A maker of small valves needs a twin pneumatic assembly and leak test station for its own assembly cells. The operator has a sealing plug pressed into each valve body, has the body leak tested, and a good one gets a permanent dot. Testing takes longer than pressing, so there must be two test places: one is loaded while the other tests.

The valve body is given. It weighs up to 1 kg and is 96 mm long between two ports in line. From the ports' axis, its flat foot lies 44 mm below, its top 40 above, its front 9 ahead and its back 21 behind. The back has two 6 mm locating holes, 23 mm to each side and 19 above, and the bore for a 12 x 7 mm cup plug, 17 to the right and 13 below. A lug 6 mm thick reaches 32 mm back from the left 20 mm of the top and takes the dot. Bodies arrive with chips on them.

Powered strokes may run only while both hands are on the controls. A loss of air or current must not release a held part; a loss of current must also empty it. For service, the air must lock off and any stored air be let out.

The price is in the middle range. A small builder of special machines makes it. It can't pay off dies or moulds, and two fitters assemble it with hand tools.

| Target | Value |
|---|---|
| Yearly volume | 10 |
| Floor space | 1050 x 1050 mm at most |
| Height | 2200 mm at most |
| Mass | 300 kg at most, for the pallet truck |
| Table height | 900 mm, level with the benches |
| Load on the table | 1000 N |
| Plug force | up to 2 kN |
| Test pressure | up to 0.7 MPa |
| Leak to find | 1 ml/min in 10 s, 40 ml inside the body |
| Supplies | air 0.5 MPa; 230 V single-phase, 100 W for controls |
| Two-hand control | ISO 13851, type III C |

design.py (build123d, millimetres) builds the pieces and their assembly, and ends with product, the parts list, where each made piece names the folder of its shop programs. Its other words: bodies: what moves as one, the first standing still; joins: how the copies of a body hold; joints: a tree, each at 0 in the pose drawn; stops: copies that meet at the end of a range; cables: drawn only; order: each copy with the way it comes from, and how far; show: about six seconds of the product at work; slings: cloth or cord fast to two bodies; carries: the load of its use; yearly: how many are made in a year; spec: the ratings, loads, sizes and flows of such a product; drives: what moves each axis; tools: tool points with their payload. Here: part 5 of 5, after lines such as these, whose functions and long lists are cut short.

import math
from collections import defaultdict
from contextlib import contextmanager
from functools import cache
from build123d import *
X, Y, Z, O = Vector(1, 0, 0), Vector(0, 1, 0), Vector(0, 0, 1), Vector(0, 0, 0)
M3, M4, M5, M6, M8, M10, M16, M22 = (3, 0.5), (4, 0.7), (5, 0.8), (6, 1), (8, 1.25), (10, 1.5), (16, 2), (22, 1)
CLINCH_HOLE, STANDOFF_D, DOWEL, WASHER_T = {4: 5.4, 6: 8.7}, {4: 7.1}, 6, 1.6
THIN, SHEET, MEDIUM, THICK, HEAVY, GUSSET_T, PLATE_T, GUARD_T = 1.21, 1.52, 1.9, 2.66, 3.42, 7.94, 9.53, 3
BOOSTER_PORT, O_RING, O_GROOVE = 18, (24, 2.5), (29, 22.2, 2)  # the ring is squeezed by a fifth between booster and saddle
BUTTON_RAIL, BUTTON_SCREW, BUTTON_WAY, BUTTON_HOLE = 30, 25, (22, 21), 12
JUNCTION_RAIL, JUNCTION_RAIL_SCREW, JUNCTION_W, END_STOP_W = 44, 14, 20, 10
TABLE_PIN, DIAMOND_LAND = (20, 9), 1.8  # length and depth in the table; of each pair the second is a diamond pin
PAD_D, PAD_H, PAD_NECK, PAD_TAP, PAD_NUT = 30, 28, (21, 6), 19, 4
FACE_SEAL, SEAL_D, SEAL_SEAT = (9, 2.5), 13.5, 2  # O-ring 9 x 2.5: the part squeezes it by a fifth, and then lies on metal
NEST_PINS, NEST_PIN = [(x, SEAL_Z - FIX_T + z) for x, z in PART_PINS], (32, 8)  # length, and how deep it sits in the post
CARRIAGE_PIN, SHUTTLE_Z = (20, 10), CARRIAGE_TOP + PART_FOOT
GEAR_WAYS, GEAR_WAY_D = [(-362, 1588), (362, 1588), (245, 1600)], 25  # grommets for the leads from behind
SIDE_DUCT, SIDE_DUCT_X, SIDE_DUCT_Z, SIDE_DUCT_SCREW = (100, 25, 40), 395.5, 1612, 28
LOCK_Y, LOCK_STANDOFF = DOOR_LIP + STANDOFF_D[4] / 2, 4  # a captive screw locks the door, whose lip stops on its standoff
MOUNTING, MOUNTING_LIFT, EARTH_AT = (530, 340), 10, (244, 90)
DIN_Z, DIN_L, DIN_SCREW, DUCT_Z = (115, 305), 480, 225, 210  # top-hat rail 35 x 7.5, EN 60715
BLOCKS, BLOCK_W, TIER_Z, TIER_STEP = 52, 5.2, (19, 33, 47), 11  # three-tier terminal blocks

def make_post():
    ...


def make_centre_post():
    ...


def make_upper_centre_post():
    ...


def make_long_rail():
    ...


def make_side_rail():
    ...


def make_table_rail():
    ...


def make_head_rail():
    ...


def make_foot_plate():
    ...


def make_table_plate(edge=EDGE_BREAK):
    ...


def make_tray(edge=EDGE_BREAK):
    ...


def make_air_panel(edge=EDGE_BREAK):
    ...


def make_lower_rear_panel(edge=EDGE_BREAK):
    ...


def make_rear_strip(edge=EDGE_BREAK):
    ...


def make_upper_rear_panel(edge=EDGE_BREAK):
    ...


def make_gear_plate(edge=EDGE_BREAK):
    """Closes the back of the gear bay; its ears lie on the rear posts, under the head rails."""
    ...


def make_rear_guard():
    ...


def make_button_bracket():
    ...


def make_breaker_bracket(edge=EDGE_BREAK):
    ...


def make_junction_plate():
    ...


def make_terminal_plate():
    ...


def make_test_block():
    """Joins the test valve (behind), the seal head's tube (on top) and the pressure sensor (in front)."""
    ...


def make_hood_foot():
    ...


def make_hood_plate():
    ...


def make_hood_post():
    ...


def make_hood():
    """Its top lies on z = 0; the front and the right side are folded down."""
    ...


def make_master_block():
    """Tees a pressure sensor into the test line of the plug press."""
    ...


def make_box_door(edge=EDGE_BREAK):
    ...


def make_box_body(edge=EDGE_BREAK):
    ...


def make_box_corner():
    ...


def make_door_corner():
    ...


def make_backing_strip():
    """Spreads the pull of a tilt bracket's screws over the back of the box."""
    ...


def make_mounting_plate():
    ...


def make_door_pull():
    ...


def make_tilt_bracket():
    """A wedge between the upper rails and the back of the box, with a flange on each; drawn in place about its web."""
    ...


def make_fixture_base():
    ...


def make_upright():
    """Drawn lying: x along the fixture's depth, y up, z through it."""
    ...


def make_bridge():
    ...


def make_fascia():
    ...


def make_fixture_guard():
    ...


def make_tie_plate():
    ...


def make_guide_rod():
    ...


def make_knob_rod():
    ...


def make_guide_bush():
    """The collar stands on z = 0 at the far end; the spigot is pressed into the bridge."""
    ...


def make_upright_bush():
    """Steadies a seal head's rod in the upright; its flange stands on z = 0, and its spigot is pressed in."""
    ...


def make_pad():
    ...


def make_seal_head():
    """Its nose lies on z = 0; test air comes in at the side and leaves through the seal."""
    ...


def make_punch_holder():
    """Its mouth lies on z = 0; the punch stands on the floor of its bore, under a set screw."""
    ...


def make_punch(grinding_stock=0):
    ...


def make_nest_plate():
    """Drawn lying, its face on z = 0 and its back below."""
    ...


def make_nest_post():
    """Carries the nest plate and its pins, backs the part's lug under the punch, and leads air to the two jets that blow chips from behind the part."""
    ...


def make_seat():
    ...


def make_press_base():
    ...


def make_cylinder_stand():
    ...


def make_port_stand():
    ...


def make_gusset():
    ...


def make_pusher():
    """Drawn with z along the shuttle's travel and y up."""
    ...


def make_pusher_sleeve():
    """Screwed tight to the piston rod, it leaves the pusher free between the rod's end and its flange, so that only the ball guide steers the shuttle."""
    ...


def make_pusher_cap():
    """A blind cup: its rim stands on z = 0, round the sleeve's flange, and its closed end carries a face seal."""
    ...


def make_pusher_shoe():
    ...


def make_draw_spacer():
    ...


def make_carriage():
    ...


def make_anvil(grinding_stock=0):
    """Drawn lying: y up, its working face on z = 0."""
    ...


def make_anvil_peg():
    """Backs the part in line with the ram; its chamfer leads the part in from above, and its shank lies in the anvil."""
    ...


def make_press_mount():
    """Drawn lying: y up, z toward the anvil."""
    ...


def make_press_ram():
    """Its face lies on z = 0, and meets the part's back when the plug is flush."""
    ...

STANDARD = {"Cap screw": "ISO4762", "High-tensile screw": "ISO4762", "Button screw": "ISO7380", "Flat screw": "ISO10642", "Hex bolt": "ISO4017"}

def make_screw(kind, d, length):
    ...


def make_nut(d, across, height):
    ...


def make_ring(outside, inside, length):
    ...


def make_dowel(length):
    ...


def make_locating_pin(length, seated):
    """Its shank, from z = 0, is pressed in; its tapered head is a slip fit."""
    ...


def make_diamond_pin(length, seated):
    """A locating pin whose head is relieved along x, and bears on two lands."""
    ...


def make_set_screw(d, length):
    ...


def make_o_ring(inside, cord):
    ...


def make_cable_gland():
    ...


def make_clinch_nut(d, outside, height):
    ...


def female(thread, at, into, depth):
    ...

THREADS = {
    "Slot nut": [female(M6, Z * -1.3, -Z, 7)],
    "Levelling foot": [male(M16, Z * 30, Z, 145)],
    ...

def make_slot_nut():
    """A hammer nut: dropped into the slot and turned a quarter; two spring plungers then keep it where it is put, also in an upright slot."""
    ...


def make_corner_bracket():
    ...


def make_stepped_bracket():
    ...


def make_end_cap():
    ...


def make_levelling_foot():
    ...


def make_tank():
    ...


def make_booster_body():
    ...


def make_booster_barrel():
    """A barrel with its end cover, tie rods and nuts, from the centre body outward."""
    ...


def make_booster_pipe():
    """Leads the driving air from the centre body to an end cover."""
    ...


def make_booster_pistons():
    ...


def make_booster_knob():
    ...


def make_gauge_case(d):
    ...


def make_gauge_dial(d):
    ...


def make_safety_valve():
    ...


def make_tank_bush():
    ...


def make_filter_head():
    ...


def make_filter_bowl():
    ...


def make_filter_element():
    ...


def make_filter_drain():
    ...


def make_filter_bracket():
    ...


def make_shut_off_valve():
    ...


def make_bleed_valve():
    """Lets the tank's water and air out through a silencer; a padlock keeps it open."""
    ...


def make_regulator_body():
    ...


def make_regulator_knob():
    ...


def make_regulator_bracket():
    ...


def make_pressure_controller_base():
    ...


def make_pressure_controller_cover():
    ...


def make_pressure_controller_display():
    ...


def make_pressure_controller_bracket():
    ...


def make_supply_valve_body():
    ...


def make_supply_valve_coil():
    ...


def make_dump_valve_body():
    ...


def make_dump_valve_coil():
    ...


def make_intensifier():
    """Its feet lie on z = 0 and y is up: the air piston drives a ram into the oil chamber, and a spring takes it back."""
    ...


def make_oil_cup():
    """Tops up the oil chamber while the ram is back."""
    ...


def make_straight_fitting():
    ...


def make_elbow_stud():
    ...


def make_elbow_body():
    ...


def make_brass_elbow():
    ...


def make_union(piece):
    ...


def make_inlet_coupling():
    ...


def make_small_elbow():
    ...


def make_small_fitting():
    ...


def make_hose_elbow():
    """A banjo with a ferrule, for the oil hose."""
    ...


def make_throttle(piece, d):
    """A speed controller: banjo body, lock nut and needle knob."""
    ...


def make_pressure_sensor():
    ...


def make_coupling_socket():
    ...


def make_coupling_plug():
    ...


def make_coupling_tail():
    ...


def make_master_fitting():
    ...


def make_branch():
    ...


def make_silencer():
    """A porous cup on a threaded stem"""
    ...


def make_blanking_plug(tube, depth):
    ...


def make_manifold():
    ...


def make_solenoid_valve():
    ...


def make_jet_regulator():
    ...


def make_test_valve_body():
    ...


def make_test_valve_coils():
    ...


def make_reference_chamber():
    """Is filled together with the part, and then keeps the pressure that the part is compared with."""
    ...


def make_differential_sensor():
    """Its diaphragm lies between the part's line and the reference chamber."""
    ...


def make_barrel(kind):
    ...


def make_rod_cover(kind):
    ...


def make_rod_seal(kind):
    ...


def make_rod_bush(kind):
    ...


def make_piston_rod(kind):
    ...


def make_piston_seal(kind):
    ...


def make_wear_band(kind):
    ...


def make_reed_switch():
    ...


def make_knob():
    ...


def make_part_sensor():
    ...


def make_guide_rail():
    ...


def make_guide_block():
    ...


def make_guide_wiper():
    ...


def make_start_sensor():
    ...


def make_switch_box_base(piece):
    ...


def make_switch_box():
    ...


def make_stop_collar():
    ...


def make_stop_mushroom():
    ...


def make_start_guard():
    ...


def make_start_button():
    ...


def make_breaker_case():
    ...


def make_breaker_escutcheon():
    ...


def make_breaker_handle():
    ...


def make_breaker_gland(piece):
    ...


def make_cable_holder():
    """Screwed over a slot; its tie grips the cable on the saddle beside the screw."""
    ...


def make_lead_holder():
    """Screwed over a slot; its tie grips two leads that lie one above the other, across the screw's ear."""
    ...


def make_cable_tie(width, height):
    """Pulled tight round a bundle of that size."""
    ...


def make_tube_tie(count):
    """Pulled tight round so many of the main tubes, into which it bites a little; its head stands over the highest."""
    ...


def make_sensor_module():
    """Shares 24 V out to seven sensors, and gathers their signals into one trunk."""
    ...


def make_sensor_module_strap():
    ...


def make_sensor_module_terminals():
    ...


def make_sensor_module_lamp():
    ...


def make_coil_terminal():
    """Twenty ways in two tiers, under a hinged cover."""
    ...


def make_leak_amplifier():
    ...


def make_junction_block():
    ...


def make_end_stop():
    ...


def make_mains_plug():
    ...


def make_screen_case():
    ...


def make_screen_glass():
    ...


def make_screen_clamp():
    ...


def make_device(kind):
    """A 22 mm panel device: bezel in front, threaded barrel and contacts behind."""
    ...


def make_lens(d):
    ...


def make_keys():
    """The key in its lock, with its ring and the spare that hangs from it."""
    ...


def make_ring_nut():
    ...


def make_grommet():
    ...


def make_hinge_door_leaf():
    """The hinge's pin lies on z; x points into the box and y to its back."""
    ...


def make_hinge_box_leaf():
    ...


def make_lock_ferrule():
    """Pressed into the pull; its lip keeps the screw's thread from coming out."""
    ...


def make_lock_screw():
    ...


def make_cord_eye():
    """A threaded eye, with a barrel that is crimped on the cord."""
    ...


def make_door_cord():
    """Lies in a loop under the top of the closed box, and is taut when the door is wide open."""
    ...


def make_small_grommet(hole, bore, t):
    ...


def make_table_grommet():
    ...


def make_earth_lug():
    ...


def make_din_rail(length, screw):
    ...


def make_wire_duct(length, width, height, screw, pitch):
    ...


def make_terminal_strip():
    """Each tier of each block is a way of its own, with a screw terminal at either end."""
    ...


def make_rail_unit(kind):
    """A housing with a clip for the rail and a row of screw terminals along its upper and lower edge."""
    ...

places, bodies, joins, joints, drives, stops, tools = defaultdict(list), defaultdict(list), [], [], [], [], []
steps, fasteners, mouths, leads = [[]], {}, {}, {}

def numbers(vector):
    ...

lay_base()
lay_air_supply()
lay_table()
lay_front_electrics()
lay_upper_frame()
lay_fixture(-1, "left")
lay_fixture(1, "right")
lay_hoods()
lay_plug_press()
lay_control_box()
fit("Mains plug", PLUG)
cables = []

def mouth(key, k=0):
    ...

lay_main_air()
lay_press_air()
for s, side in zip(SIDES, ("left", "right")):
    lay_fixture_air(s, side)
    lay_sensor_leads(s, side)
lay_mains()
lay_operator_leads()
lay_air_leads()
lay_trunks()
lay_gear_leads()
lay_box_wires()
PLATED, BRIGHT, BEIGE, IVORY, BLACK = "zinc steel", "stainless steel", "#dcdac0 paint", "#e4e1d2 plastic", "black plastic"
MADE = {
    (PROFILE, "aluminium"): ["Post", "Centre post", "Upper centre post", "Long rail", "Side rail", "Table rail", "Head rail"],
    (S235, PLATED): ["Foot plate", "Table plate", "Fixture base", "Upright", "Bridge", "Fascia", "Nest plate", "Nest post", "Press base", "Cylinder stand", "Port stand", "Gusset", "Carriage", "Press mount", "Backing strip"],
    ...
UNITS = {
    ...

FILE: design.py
    "touch screen 10.1 inch, 24 V 14 W, with clamps": [("Screen case", "#23252c plastic", "ABS", 1350), ("Screen glass", "#55628a plastic", "glass", 190), ("Screen clamp", PLATED, "steel", 8)],
    "selector switch 22 mm, 24 V": [("Selector", BLACK, "PA6", 45)],
    "key switch 22 mm, 24 V": [("Key switch", BLACK, "PA6", 55), ("Keys", "nickel", "brass", 14)],
    "push button 22 mm, 24 V": [("Reset button", BLACK, "PA6", 35), ("Reset cap", "#f0e820 plastic", "PC", 4)],
    "buzzer 22 mm, 24 V 20 mA": [("Buzzer", BLACK, "PA6", 30)],
    "pilot lamp 22 mm, 24 V 10 mA": [("Power lamp", BLACK, "PA6", 25), ("Lamp lens", "white plastic", "PC", 3)],
    "ring nut M22x1 for panel devices": [("Ring nut", BLACK, "PA6", 3)],
    "cable grommet for a 48 mm hole": [("Grommet", "black rubber", "rubber", 22)],
    "cable grommet for a 12 mm hole": [("Small grommet", "black rubber", "rubber", 1)],
    "cable grommet for a 25 mm hole": [("Gear grommet", "black rubber", "rubber", 2)],
    "edge grommet for a 60 x 70 opening in 10 mm plate": [("Table grommet", "black rubber", "rubber", 14)],
    "door check cord 3 mm with two M4 eyes": [("Door cord", "black fabric", "fabric", 3), ("Cord eye", PLATED, "steel", 4)],
    "cranked torque hinge 50, 1.8 N m, stainless": [("Hinge door leaf", BRIGHT, "stainless steel", 22), ("Hinge box leaf", BRIGHT, "stainless steel", 30)],
    "captive panel screw M4 with hardened self-clinching ferrule for stainless sheet": [("Lock ferrule", BRIGHT, "hardened stainless steel 410", 3), ("Lock screw", BRIGHT, "stainless steel", 4)],
    "screw-on cable holder M6, with tie": [("Cable holder", BLACK, "PA6", 3)],
    "cable tie 3.6 x 100": [("Cable tie", "white plastic", "PA6", 0.3)],
    "screw-on stand-off cable holder M6, with tie": [("Lead holder", "white plastic", "PA6", 3)],
    "cable tie 3.6 x 120": [("Tube tie", "white plastic", "PA6", 0.4)],
    "cable tie 3.6 x 140": [("Wide tube tie", "white plastic", "PA6", 0.5)],
    "cable tie 3.6 x 200": [("Bundle tie", "white plastic", "PA6", 0.6)],
    "crimp ring terminal M4 for the earth wire": [("Earth lug", "nickel", "copper", 1)],
    "toothed lock washer DIN 6798 M4": [("Lock washer", PLATED, "steel", 0.2)],
    f"top-hat rail 35 x 7.5, {DIN_L} long": [("DIN rail", PLATED, "steel", 170)],
    f"slotted wire duct 40 x 50, {DIN_L} long": [("Wire duct", "grey plastic", "PVC", 110)],
    f"slotted wire duct {SIDE_DUCT[1]} x {SIDE_DUCT[2]}, {SIDE_DUCT[0]} long": [("Side duct", "#a4a6a8 plastic", "PVC", 16)],
    "programmable controller, 36 inputs, 24 outputs, 24 V 13 W, with rail clip": [("Controller", "#303238 plastic", "PC", 620)],
    "output unit, 24 outputs with a supply of their own, 24 V 0.3 A each, with rail clip": [("Output unit", "#303238 plastic", "PC", 220)],
    "analogue unit, 8 inputs of 16 bits, 2 outputs, 24 V 3 W, with rail clip": [("Analogue unit", "#303238 plastic", "PC", 250)],
    "two-channel safety relay 24 V 2 W, with rail clip": [("Safety relay", "yellow plastic", "PA6", 190)],
    "two-hand control relay, type IIIC, 24 V 2 W, contacts 6 A, with rail clip": [("Two-hand relay", "yellow plastic", "PA6", 190)],
    "contactor, coil 24 V 2 W, 10 A, with rail clip": [("Contactor", "grey plastic", "PA6", 200)],
    "power supply 100-240 V to 24 V 100 W, with rail clip": [("Power supply", "#303238 plastic", "aluminium", 460)],
    "fuse block, three fuses 24 V 2 A, with rail clip": [("Fuse block", BLACK, "PA6", 60)],
    f"terminal strip, {BLOCKS} three-tier blocks, {BLOCKS * len(TIER_Z)} ways with earth, 15 A, with rail clip": [("Terminal strip", "grey plastic", "PA6", 900)],
    "circuit protector 240 V 3 A, with rail clip": [("Circuit protector", "white plastic", "PA6", 130)],
}
CYLINDER_NAMES = {
    "Seal cylinder": ("compact air cylinder, bore 32, stroke 25, with two reed switches", 165, 100, 8),
    "Press cylinder": ("compact hydraulic cylinder, bore 25, stroke 25, 7 MPa, with two reed switches", 160, 75, 5.7),
    "Shuttle cylinder": ("compact air cylinder, bore 32, stroke 50, with two reed switches", 240, 150, 8),
    "Clamp cylinder": ("free-mount air cylinder, bore 25, stroke 75, with two reed switches", 460, 140, 8),
    "Marker cylinder": ("dual-piston air cylinder, bore 16, stroke 20, with two reed switches", 340, 100, 8),
}
for kind, (name, barrel_grams, rod_grams, bush_grams) in CYLINDER_NAMES.items():
    UNITS[name] = [
        (f"{kind} barrel", "#2c2c30 paint" if kind == "Press cylinder" else "#eceded paint", "aluminium", barrel_grams), (f"{kind} cover", "aluminium", "aluminium", 20), (f"{kind} bush", "bronze", "bronze", bush_grams),
        (f"{kind} rod seal", "green rubber", "rubber NBR", 1), (f"{kind} switch", "grey plastic", "PBT", 2), (f"{kind} rod", "chrome", "steel", rod_grams),
        (f"{kind} piston seal", "black rubber", "rubber NBR", 1), (f"{kind} wear band", "white plastic", "acetal", 1)]

pieces = {name: {"folder": name.lower().replace(" ", "_"), "material": material, "finish": finish} for (material, finish), names in MADE.items() for name in names}
pieces["Pad"]["threads"] = [female(M8, Z * PAD_H, -Z, PAD_TAP)]
pieces |= {name: {"bought": unit_name, "finish": finish, "material": material, "grams": grams, **({"threads": THREADS[name]} if name in THREADS else {})}
           for unit_name, parts in UNITS.items() for name, finish, material, grams in parts}
pieces |= {name: {"bought": f"{STANDARD[kind]} M{d}x{length}", "finish": BRIGHT} for name, (kind, d, length) in fasteners.items()}
pieces["High-tensile screw M6x20"] = {"bought": "ISO4762 M6x20 12.9", "finish": "blackened steel"}
pieces["Hardened clinch nut M4"] = {"bought": "CLINCH M4", "finish": BRIGHT, "material": "hardened stainless steel A286"}  # for the stainless sheets
pieces |= {name: {"bought": standard} for name, standard in {
    "Nut M4": "ISO4032 M4", "Nut M16": "ISO4032 M16", "Thin nut M8": "ISO4035 M8", "Washer M6": "ISO7089 M6", "Dowel": "ISO2338 6x20",
    "Clinch nut M4": "CLINCH M4", "Clinch nut M6": "CLINCH M6", "Standoff M4": f"STANDOFF M4x{MOUNTING_LIFT}",
    "Lock standoff": f"STANDOFF M4x{LOCK_STANDOFF}", "Set screw M3x4": "ISO4026 M3x4", "Set screw M4x10": "ISO4026 M4x10",
    "O-ring": f"ORING {O_RING[0]}x{O_RING[1]}", "Face seal": f"ORING {FACE_SEAL[0]}x{FACE_SEAL[1]}",
    "Cable gland": "GLAND M16", "Gland nut": "ISO4035 M16x1.5"}.items()}


def copies(name, piece):
    return [place * piece for place in places[name]]


if __name__ == "__main__":
    assembly = Compound(children=[
        *copies("Post", make_post()),  # Post
        *copies("Centre post", make_centre_post()),  # Centre post
        *copies("Upper centre post", make_upper_centre_post()),  # Upper centre post
        *copies("Long rail", make_long_rail()),  # Long rail
        *copies("Side rail", make_side_rail()),  # Side rail
        *copies("Table rail", make_table_rail()),  # Table rail
        *copies("Head rail", make_head_rail()),  # Head rail
        *copies("Foot plate", make_foot_plate()),  # Foot plate
        *copies("Table plate", make_table_plate()),  # Table plate
        *copies("Fixture base", make_fixture_base()),  # Fixture base
        *copies("Upright", make_upright()),  # Upright
        *copies("Bridge", make_bridge()),  # Bridge
        *copies("Fascia", make_fascia()),  # Fascia
        *copies("Nest plate", make_nest_plate()),  # Nest plate
        *copies("Nest post", make_nest_post()),  # Nest post
        *copies("Press base", make_press_base()),  # Press base
        *copies("Cylinder stand", make_cylinder_stand()),  # Cylinder stand
        *copies("Port stand", make_port_stand()),  # Port stand
        *copies("Gusset", make_gusset()),  # Gusset
        *copies("Carriage", make_carriage()),  # Carriage
        *copies("Backing strip", make_backing_strip()),  # Backing strip
        *copies("Press mount", make_press_mount()),  # Press mount
        *copies("Pusher shoe", make_pusher_shoe()),  # Pusher shoe
        *copies("Anvil", make_anvil()),  # Anvil
        *copies("Tray", make_tray()),  # Tray
        *copies("Air panel", make_air_panel()),  # Air panel
        *copies("Rear strip", make_rear_strip()),  # Rear strip
        *copies("Button bracket", make_button_bracket()),  # Button bracket
        *copies("Breaker bracket", make_breaker_bracket()),  # Breaker bracket
        *copies("Junction plate", make_junction_plate()),  # Junction plate
        *copies("Door pull", make_door_pull()),  # Door pull
        *copies("Terminal plate", make_terminal_plate()),  # Terminal plate
        *copies("Box body", make_box_body()),  # Box body
        *copies("Box corner", make_box_corner()),  # Box corner
        *copies("Box door", make_box_door()),  # Box door
        *copies("Door corner", make_door_corner()),  # Door corner
        *copies("Tilt bracket", make_tilt_bracket()),  # Tilt bracket
        *copies("Lower rear panel", make_lower_rear_panel()),  # Lower rear panel
        *copies("Upper rear panel", make_upper_rear_panel()),  # Upper rear panel
        *copies("Gear plate", make_gear_plate()),  # Gear plate
        *copies("Hood", make_hood()),  # Hood
        *copies("Hood foot", make_hood_foot()),  # Hood foot
        *copies("Hood plate", make_hood_plate()),  # Hood plate
        *copies("Hood post", make_hood_post()),  # Hood post
        *copies("Mounting plate", make_mounting_plate()),  # Mounting plate
        *copies("Rear guard", make_rear_guard()),  # Rear guard
        *copies("Fixture guard", make_fixture_guard()),  # Fixture guard
        *copies("Test block", make_test_block()),  # Test block
        *copies("Master block", make_master_block()),  # Master block
        *copies("Tie plate", make_tie_plate()),  # Tie plate
        *copies("Press ram", make_press_ram()),  # Press ram
        *copies("Seal head", make_seal_head()),  # Seal head

        *copies("Anvil peg", make_anvil_peg()),  # Anvil peg
        *copies("Draw spacer", make_draw_spacer()),  # Draw spacer
        *copies("Pusher sleeve", make_pusher_sleeve()),  # Pusher sleeve
        *copies("Pusher cap", make_pusher_cap()),  # Pusher cap
        *copies("Guide rod", make_guide_rod()),  # Guide rod
        *copies("Knob rod", make_knob_rod()),  # Knob rod
        *copies("Guide bush", make_guide_bush()),  # Guide bush
        *copies("Upright bush", make_upright_bush()),  # Upright bush
        *copies("Punch", make_punch()),  # Punch
        *copies("Punch holder", make_punch_holder()),  # Punch holder
        *copies("Pad", make_pad()),  # Pad
        *copies("Pusher", make_pusher()),  # Pusher
        *copies("Seat", make_seat()),  # Seat
        *copies("Slot nut", make_slot_nut()),  # Slot nut
        *copies("Corner bracket", make_corner_bracket()),  # Corner bracket
        *copies("Stepped bracket", make_stepped_bracket()),  # Stepped bracket
        *copies("End cap", make_end_cap()),  # End cap
        *copies("Levelling foot", make_levelling_foot()),  # Levelling foot
        *copies("Tank", make_tank()),  # Tank
        *copies("Safety valve", make_safety_valve()),  # Safety valve
        *copies("Silencer", make_silencer()),  # Silencer
        *copies("Tank bush", make_tank_bush()),  # Tank bush
        *copies("Booster body", make_booster_body()),  # Booster body
        *copies("Booster barrel", make_booster_barrel()),  # Booster barrel
        *copies("Booster pipe", make_booster_pipe()),  # Booster pipe
        *copies("Booster pistons", make_booster_pistons()),  # Booster pistons
        *copies("Booster knob", make_booster_knob()),  # Booster knob
        *copies("Booster gauge", make_gauge_case(37)),  # Booster gauge
        *copies("Booster dial", make_gauge_dial(37)),  # Booster dial
        *copies("Filter head", make_filter_head()),  # Filter head
        *copies("Filter bowl", make_filter_bowl()),  # Filter bowl
        *copies("Filter element", make_filter_element()),  # Filter element
        *copies("Filter drain", make_filter_drain()),  # Filter drain
        *copies("Filter bracket", make_filter_bracket()),  # Filter bracket
        *copies("Inlet coupling", make_inlet_coupling()),  # Inlet coupling
        *copies("Shut-off valve", make_shut_off_valve()),  # Shut-off valve
        *copies("Bleed valve", make_bleed_valve()),  # Bleed valve
        *copies("Regulator body", make_regulator_body()),  # Regulator body
        *copies("Regulator knob", make_regulator_knob()),  # Regulator knob
        *copies("Regulator bracket", make_regulator_bracket()),  # Regulator bracket
        *copies("Regulator gauge", make_gauge_case(40)),  # Regulator gauge
        *copies("Regulator dial", make_gauge_dial(40)),  # Regulator dial
        *copies("Pressure controller base", make_pressure_controller_base()),  # Pressure controller base
        *copies("Pressure controller cover", make_pressure_controller_cover()),  # Pressure controller cover
        *copies("Pressure controller display", make_pressure_controller_display()),  # Pressure controller display
        *copies("Pressure controller bracket", make_pressure_controller_bracket()),  # Pressure controller bracket
        *copies("Supply valve body", make_supply_valve_body()),  # Supply valve body
        *copies("Supply valve coil", make_supply_valve_coil()),  # Supply valve coil
        *copies("Dump valve body", make_dump_valve_body()),  # Dump valve body
        *copies("Dump valve coil", make_dump_valve_coil()),  # Dump valve coil
        *copies("Intensifier", make_intensifier()),  # Intensifier
        *copies("Oil cup", make_oil_cup()),  # Oil cup
        *copies("Hose elbow", make_hose_elbow()),  # Hose elbow
        *copies("Pressure switch", make_pressure_sensor()),  # Pressure switch
        *copies("Small plug", make_blanking_plug(6, 7)),  # Small plug
        *copies("Straight fitting", make_straight_fitting()),  # Straight fitting
        *copies("Elbow stud", make_elbow_stud()),  # Elbow stud
        *copies("Elbow body", make_elbow_body()),  # Elbow body
        *copies("Brass elbow", make_brass_elbow()),  # Brass elbow
        *copies("Small elbow", make_small_elbow()),  # Small elbow
        *copies("Small fitting", make_small_fitting()),  # Small fitting
        *copies("Union elbow", make_union("Union elbow")),  # Union elbow
        *copies("Union tee", make_union("Union tee")),  # Union tee
        *copies("Branch", make_branch()),  # Branch
        *copies("Blanking plug", make_blanking_plug(10, 3)),  # Blanking plug
        *copies("Throttle", make_throttle("Throttle", 14)),  # Throttle
        *copies("Meter-in throttle", make_throttle("Meter-in throttle", 14)),  # Meter-in throttle
        *copies("Small throttle", make_throttle("Small throttle", 10.5)),  # Small throttle
        *copies("Pressure sensor", make_pressure_sensor()),  # Pressure sensor
        *copies("Coupling socket", make_coupling_socket()),  # Coupling socket
        *copies("Coupling plug", make_coupling_plug()),  # Coupling plug
        *copies("Coupling tail", make_coupling_tail()),  # Coupling tail
        *copies("Master fitting", make_master_fitting()),  # Master fitting
        *copies("Manifold", make_manifold()),  # Manifold
        *copies("Solenoid valve", make_solenoid_valve()),  # Solenoid valve
        *copies("Jet regulator", make_jet_regulator()),  # Jet regulator
        *copies("Test valve body", make_test_valve_body()),  # Test valve body
        *copies("Test valve coils", make_test_valve_coils()),  # Test valve coils
        *copies("Reference chamber", make_reference_chamber()),  # Reference chamber
        *copies("Differential sensor", make_differential_sensor()),  # Differential sensor
        *copies("Leak amplifier", make_leak_amplifier()),  # Leak amplifier
        *copies("Coil terminal", make_coil_terminal()),  # Coil terminal
        *copies("Sensor module", make_sensor_module()),  # Sensor module
        *copies("Sensor module strap", make_sensor_module_strap()),  # Sensor module strap
        *copies("Sensor module terminals", make_sensor_module_terminals()),  # Sensor module terminals
        *copies("Sensor module lamp", make_sensor_module_lamp()),  # Sensor module lamp
        *copies("Knob", make_knob()),  # Knob
        *copies("Nest pin", make_locating_pin(*NEST_PIN)),  # Nest pin
        *copies("Carriage pin", make_locating_pin(*CARRIAGE_PIN)),  # Carriage pin
        *copies("Diamond pin", make_diamond_pin(*TABLE_PIN)),  # Diamond pin
        *copies("Part sensor", make_part_sensor()),  # Part sensor
        *copies("Guide rail", make_guide_rail()),  # Guide rail
        *copies("Guide block", make_guide_block()),  # Guide block
        *copies("Guide wiper", make_guide_wiper()),  # Guide wiper
        *copies("Start sensor", make_start_sensor()),  # Start sensor
        *copies("Start box base", make_switch_box_base("Start box base")),  # Start box base
        *copies("Start box", make_switch_box()),  # Start box
        *copies("Start guard", make_start_guard()),  # Start guard
        *copies("Start button", make_start_button()),  # Start button
        *copies("Stop box base", make_switch_box_base("Stop box base")),  # Stop box base
        *copies("Stop box", make_switch_box()),  # Stop box
        *copies("Stop collar", make_stop_collar()),  # Stop collar
        *copies("Stop mushroom", make_stop_mushroom()),  # Stop mushroom
        *copies("Breaker case", make_breaker_case()),  # Breaker case
        *copies("Breaker escutcheon", make_breaker_escutcheon()),  # Breaker escutcheon
        *copies("Breaker handle", make_breaker_handle()),  # Breaker handle
        *copies("Breaker gland", make_breaker_gland("Breaker gland")),  # Breaker gland
        *copies("Feed gland", make_breaker_gland("Feed gland")),  # Feed gland
        *copies("Earth gland", make_breaker_gland("Earth gland")),  # Earth gland
        *copies("Junction block", make_junction_block()),  # Junction block
        *copies("End stop", make_end_stop()),  # End stop
        *copies("Short DIN rail", make_din_rail(JUNCTION_RAIL, JUNCTION_RAIL_SCREW)),  # Short DIN rail
        *copies("Mains plug", make_mains_plug()),  # Mains plug
        *copies("Screen case", make_screen_case()),  # Screen case
        *copies("Screen glass", make_screen_glass()),  # Screen glass
        *copies("Screen clamp", make_screen_clamp()),  # Screen clamp
        *copies("Selector", make_device("Selector")),  # Selector
        *copies("Key switch", make_device("Key switch")),  # Key switch
        *copies("Keys", make_keys()),  # Keys
        *copies("Reset button", make_device("Reset button")),  # Reset button
        *copies("Reset cap", make_lens(29)),  # Reset cap
        *copies("Buzzer", make_device("Buzzer")),  # Buzzer
        *copies("Power lamp", make_device("Power lamp")),  # Power lamp
        *copies("Lamp lens", make_lens(24)),  # Lamp lens
        *copies("Ring nut", make_ring_nut()),  # Ring nut
        *copies("Grommet", make_grommet()),  # Grommet
        *copies("Small grommet", make_small_grommet(BUTTON_HOLE, 7, HEAVY)),  # Small grommet
        *copies("Gear grommet", make_small_grommet(GEAR_WAY_D, 19, MEDIUM)),  # Gear grommet
        *copies("Table grommet", make_table_grommet()),  # Table grommet
        *copies("Cable holder", make_cable_holder()),  # Cable holder
        *copies("Lead holder", make_lead_holder()),  # Lead holder
        *copies("Cable tie", make_cable_tie(13, 6)),  # Cable tie
        *copies("Tube tie", make_tube_tie(2)),  # Tube tie
        *copies("Wide tube tie", make_tube_tie(3)),  # Wide tube tie
        *copies("Bundle tie", make_cable_tie(44, 15)),  # Bundle tie
        *copies("Door cord", make_door_cord()),  # Door cord
        *copies("Cord eye", make_cord_eye()),  # Cord eye
        *copies("Hinge door leaf", make_hinge_door_leaf()),  # Hinge door leaf
        *copies("Hinge box leaf", make_hinge_box_leaf()),  # Hinge box leaf
        *copies("Lock ferrule", make_lock_ferrule()),  # Lock ferrule
        *copies("Lock screw", make_lock_screw()),  # Lock screw
        *copies("Earth lug", make_earth_lug()),  # Earth lug
        *copies("Lock washer", make_ring(8, 4.3, 0.5)),  # Lock washer
        *copies("DIN rail", make_din_rail(DIN_L, DIN_SCREW)),  # DIN rail
        *copies("Wire duct", make_wire_duct(DIN_L, 40, 50, DIN_SCREW, 20)),  # Wire duct
        *copies("Side duct", make_wire_duct(*SIDE_DUCT, SIDE_DUCT_SCREW, 10)),  # Side duct
        *copies("Controller", make_rail_unit("Controller")),  # Controller
        *copies("Output unit", make_rail_unit("Output unit")),  # Output unit
        *copies("Analogue unit", make_rail_unit("Analogue unit")),  # Analogue unit
        *copies("Safety relay", make_rail_unit("Safety relay")),  # Safety relay
        *copies("Two-hand relay", make_rail_unit("Two-hand relay")),  # Two-hand relay
        *copies("Contactor", make_rail_unit("Contactor")),  # Contactor
        *copies("Power supply", make_rail_unit("Power supply")),  # Power supply
        *copies("Fuse block", make_rail_unit("Fuse block")),  # Fuse block
        *copies("Terminal strip", make_terminal_strip()),  # Terminal strip
        *copies("Circuit protector", make_rail_unit("Circuit protector")),  # Circuit protector
        *copies("Seal cylinder barrel", make_barrel("Seal cylinder")),  # Seal cylinder barrel
        *copies("Seal cylinder cover", make_rod_cover("Seal cylinder")),  # Seal cylinder cover
        *copies("Seal cylinder bush", make_rod_bush("Seal cylinder")),  # Seal cylinder bush
        *copies("Seal cylinder rod seal", make_rod_seal("Seal cylinder")),  # Seal cylinder rod seal
        *copies("Seal cylinder switch", make_reed_switch()),  # Seal cylinder switch
        *copies("Seal cylinder rod", make_piston_rod("Seal cylinder")),  # Seal cylinder rod
        *copies("Seal cylinder piston seal", make_piston_seal("Seal cylinder")),  # Seal cylinder piston seal
        *copies("Seal cylinder wear band", make_wear_band("Seal cylinder")),  # Seal cylinder wear band
        *copies("Press cylinder barrel", make_barrel("Press cylinder")),  # Press cylinder barrel
        *copies("Press cylinder cover", make_rod_cover("Press cylinder")),  # Press cylinder cover
        *copies("Press cylinder bush", make_rod_bush("Press cylinder")),  # Press cylinder bush
        *copies("Press cylinder rod seal", make_rod_seal("Press cylinder")),  # Press cylinder rod seal
        *copies("Press cylinder switch", make_reed_switch()),  # Press cylinder switch
        *copies("Press cylinder rod", make_piston_rod("Press cylinder")),  # Press cylinder rod
        *copies("Press cylinder piston seal", make_piston_seal("Press cylinder")),  # Press cylinder piston seal
        *copies("Press cylinder wear band", make_wear_band("Press cylinder")),  # Press cylinder wear band
        *copies("Shuttle cylinder barrel", make_barrel("Shuttle cylinder")),  # Shuttle cylinder barrel
        *copies("Shuttle cylinder cover", make_rod_cover("Shuttle cylinder")),  # Shuttle cylinder cover
        *copies("Shuttle cylinder bush", make_rod_bush("Shuttle cylinder")),  # Shuttle cylinder bush
        *copies("Shuttle cylinder rod seal", make_rod_seal("Shuttle cylinder")),  # Shuttle cylinder rod seal
        *copies("Shuttle cylinder switch", make_reed_switch()),  # Shuttle cylinder switch
        *copies("Shuttle cylinder rod", make_piston_rod("Shuttle cylinder")),  # Shuttle cylinder rod
        *copies("Shuttle cylinder piston seal", make_piston_seal("Shuttle cylinder")),  # Shuttle cylinder piston seal
        *copies("Shuttle cylinder wear band", make_wear_band("Shuttle cylinder")),  # Shuttle cylinder wear band
        *copies("Clamp cylinder barrel", make_barrel("Clamp cylinder")),  # Clamp cylinder barrel
        *copies("Clamp cylinder cover", make_rod_cover("Clamp cylinder")),  # Clamp cylinder cover
        *copies("Clamp cylinder bush", make_rod_bush("Clamp cylinder")),  # Clamp cylinder bush
        *copies("Clamp cylinder rod seal", make_rod_seal("Clamp cylinder")),  # Clamp cylinder rod seal
        *copies("Clamp cylinder switch", make_reed_switch()),  # Clamp cylinder switch
        *copies("Clamp cylinder rod", make_piston_rod("Clamp cylinder")),  # Clamp cylinder rod
        *copies("Clamp cylinder piston seal", make_piston_seal("Clamp cylinder")),  # Clamp cylinder piston seal
        *copies("Clamp cylinder wear band", make_wear_band("Clamp cylinder")),  # Clamp cylinder wear band
        *copies("Marker cylinder barrel", make_barrel("Marker cylinder")),  # Marker cylinder barrel
        *copies("Marker cylinder cover", make_rod_cover("Marker cylinder")),  # Marker cylinder cover
        *copies("Marker cylinder bush", make_rod_bush("Marker cylinder")),  # Marker cylinder bush
        *copies("Marker cylinder rod seal", make_rod_seal("Marker cylinder")),  # Marker cylinder rod seal
        *copies("Marker cylinder switch", make_reed_switch()),  # Marker cylinder switch
        *copies("Marker cylinder rod", make_piston_rod("Marker cylinder")),  # Marker cylinder rod
        *copies("Marker cylinder piston seal", make_piston_seal("Marker cylinder")),  # Marker cylinder piston seal
        *copies("Marker cylinder wear band", make_wear_band("Marker cylinder")),  # Marker cylinder wear band
        *copies("Nut M4", make_nut(4, 7, 3.2)),  # Nut M4
        *copies("Nut M16", make_nut(16, 24, 14.8)),  # Nut M16
        *copies("Thin nut M8", make_nut(8, 13, PAD_NUT)),  # Thin nut M8
        *copies("Washer M6", make_ring(12, 6.4, WASHER_T)),  # Washer M6
        *copies("Dowel", make_dowel(20)),  # Dowel
        *copies("Clinch nut M4", make_clinch_nut(4, 7.9, 2)),  # Clinch nut M4
        *copies("Hardened clinch nut M4", make_clinch_nut(4, 7.9, 2)),  # Hardened clinch nut M4
        *copies("Clinch nut M6", make_clinch_nut(6, 11, 4)),  # Clinch nut M6
        *copies("Standoff M4", make_ring(STANDOFF_D[4], 4, MOUNTING_LIFT)),  # Standoff M4
        *copies("Lock standoff", make_ring(STANDOFF_D[4], 4, LOCK_STANDOFF)),  # Lock standoff
        *copies("Set screw M4x10", make_set_screw(4, 10)),  # Set screw M4x10
        *copies("Set screw M3x4", make_set_screw(3, 4)),  # Set screw M3x4
        *copies("O-ring", make_o_ring(*O_RING)),  # O-ring
        *copies("Face seal", make_o_ring(*FACE_SEAL)),  # Face seal
        *copies("Cable gland", make_cable_gland()),  # Cable gland
        *copies("Gland nut", make_nut(16, 24, 8)),  # Gland nut
        *copies("Button screw M4x6", make_screw("Button screw", 4, 6)),  # Button screw M4x6
        *copies("Button screw M4x8", make_screw("Button screw", 4, 8)),  # Button screw M4x8
        *copies("Button screw M4x10", make_screw("Button screw", 4, 10)),  # Button screw M4x10
        *copies("Button screw M4x12", make_screw("Button screw", 4, 12)),  # Button screw M4x12
        *copies("Button screw M5x10", make_screw("Button screw", 5, 10)),  # Button screw M5x10
        *copies("Button screw M5x16", make_screw("Button screw", 5, 16)),  # Button screw M5x16
        *copies("Button screw M6x12", make_screw("Button screw", 6, 12)),  # Button screw M6x12
        *copies("Button screw M6x20", make_screw("Button screw", 6, 20)),  # Button screw M6x20
        *copies("Button screw M8x25", make_screw("Button screw", 8, 25)),  # Button screw M8x25
        *copies("Cap screw M3x10", make_screw("Cap screw", 3, 10)),  # Cap screw M3x10
        *copies("Cap screw M3x12", make_screw("Cap screw", 3, 12)),  # Cap screw M3x12
        *copies("Cap screw M4x16", make_screw("Cap screw", 4, 16)),  # Cap screw M4x16
        *copies("Cap screw M4x20", make_screw("Cap screw", 4, 20)),  # Cap screw M4x20
        *copies("Cap screw M4x30", make_screw("Cap screw", 4, 30)),  # Cap screw M4x30
        *copies("Cap screw M4x40", make_screw("Cap screw", 4, 40)),  # Cap screw M4x40
        *copies("Cap screw M4x45", make_screw("Cap screw", 4, 45)),  # Cap screw M4x45
        *copies("Cap screw M5x16", make_screw("Cap screw", 5, 16)),  # Cap screw M5x16
        *copies("Cap screw M5x20", make_screw("Cap screw", 5, 20)),  # Cap screw M5x20
        *copies("Cap screw M5x60", make_screw("Cap screw", 5, 60)),  # Cap screw M5x60
        *copies("Cap screw M5x65", make_screw("Cap screw", 5, 65)),  # Cap screw M5x65
        *copies("Cap screw M5x80", make_screw("Cap screw", 5, 80)),  # Cap screw M5x80
        *copies("Cap screw M5x85", make_screw("Cap screw", 5, 85)),  # Cap screw M5x85
        *copies("Cap screw M6x12", make_screw("Cap screw", 6, 12)),  # Cap screw M6x12
        *copies("Cap screw M6x16", make_screw("Cap screw", 6, 16)),  # Cap screw M6x16
        *copies("Cap screw M6x20", make_screw("Cap screw", 6, 20)),  # Cap screw M6x20
        *copies("Cap screw M6x25", make_screw("Cap screw", 6, 25)),  # Cap screw M6x25
        *copies("Cap screw M6x35", make_screw("Cap screw", 6, 35)),  # Cap screw M6x35
        *copies("Cap screw M8x16", make_screw("Cap screw", 8, 16)),  # Cap screw M8x16
        *copies("Cap screw M8x20", make_screw("Cap screw", 8, 20)),  # Cap screw M8x20
        *copies("Cap screw M8x35", make_screw("Cap screw", 8, 35)),  # Cap screw M8x35
        *copies("Cap screw M8x45", make_screw("Cap screw", 8, 45)),  # Cap screw M8x45
        *copies("High-tensile screw M6x20", make_screw("Cap screw", 6, 20)),  # High-tensile screw M6x20
        *copies("Flat screw M6x20", make_screw("Flat screw", 6, 20)),  # Flat screw M6x20
        *copies("Hex bolt M10x20", make_screw("Hex bolt", 10, 20)),  # Hex bolt M10x20
    ])


def station(side, clamp=None, seal=None, marker=None):
    moves = {f"{side} hold-down": clamp, f"{side} station left seal": seal, f"{side} station right seal": seal, f"{side} marker": marker}
    return {joint: value for joint, value in moves.items() if value is not None}


product = {
    "name": "Twin pneumatic assembly and leak test station",
    "yearly": 10,
    "pieces": pieces,
    "bodies": {"frame": [], **bodies},
    "joins": joins,
    "joints": joints,
    "stops": stops,
    "slings": [["Door cord-1", "frame", "door"]],
    "drives": drives,
    "tools": tools,
    "cables": cables,
    "order": steps[0],
    "show": [
        {"move": {"shuttle": 50, **station("left", clamp=75)}, "seconds": 0.8},
        {"move": {"plug press": 25, **station("left", seal=25), **station("right", clamp=75)}, "seconds": 0.8},
        {"move": {"plug press": 0, **station("right", seal=25)}, "seconds": 0.6},
        {"light": True, "seconds": 0.8},
        {"move": {"shuttle": 0, **station("left", marker=20)}, "seconds": 0.6},
        {"move": {**station("left", seal=0, marker=0), **station("right", marker=20)}, "seconds": 0.6},
        {"move": {**station("left", clamp=0), **station("right", seal=0, marker=0)}, "seconds": 0.8},
        {"move": station("right", clamp=0), "seconds": 0.8},
    ],
    "carries": [{"on": ["Table plate-1"], "newtons": 1000}],
    "spec": {
        "grams": 205000,
        "size": [908, None, 1930],
        "volts": 230,
        "watts": 100,
        "flows": [
            {"of": "air", "bar": 7, "in": numbers(mouth(("left station left seal", "test"))[1]), "out": tools[0]["at"], "bore": 2},
            {"of": "air", "bar": 7, "in": numbers(mouth(("block in", 0))[1]), "out": numbers(mouth(("block out", 0))[1]), "bore": 2},
        ],
    },
}
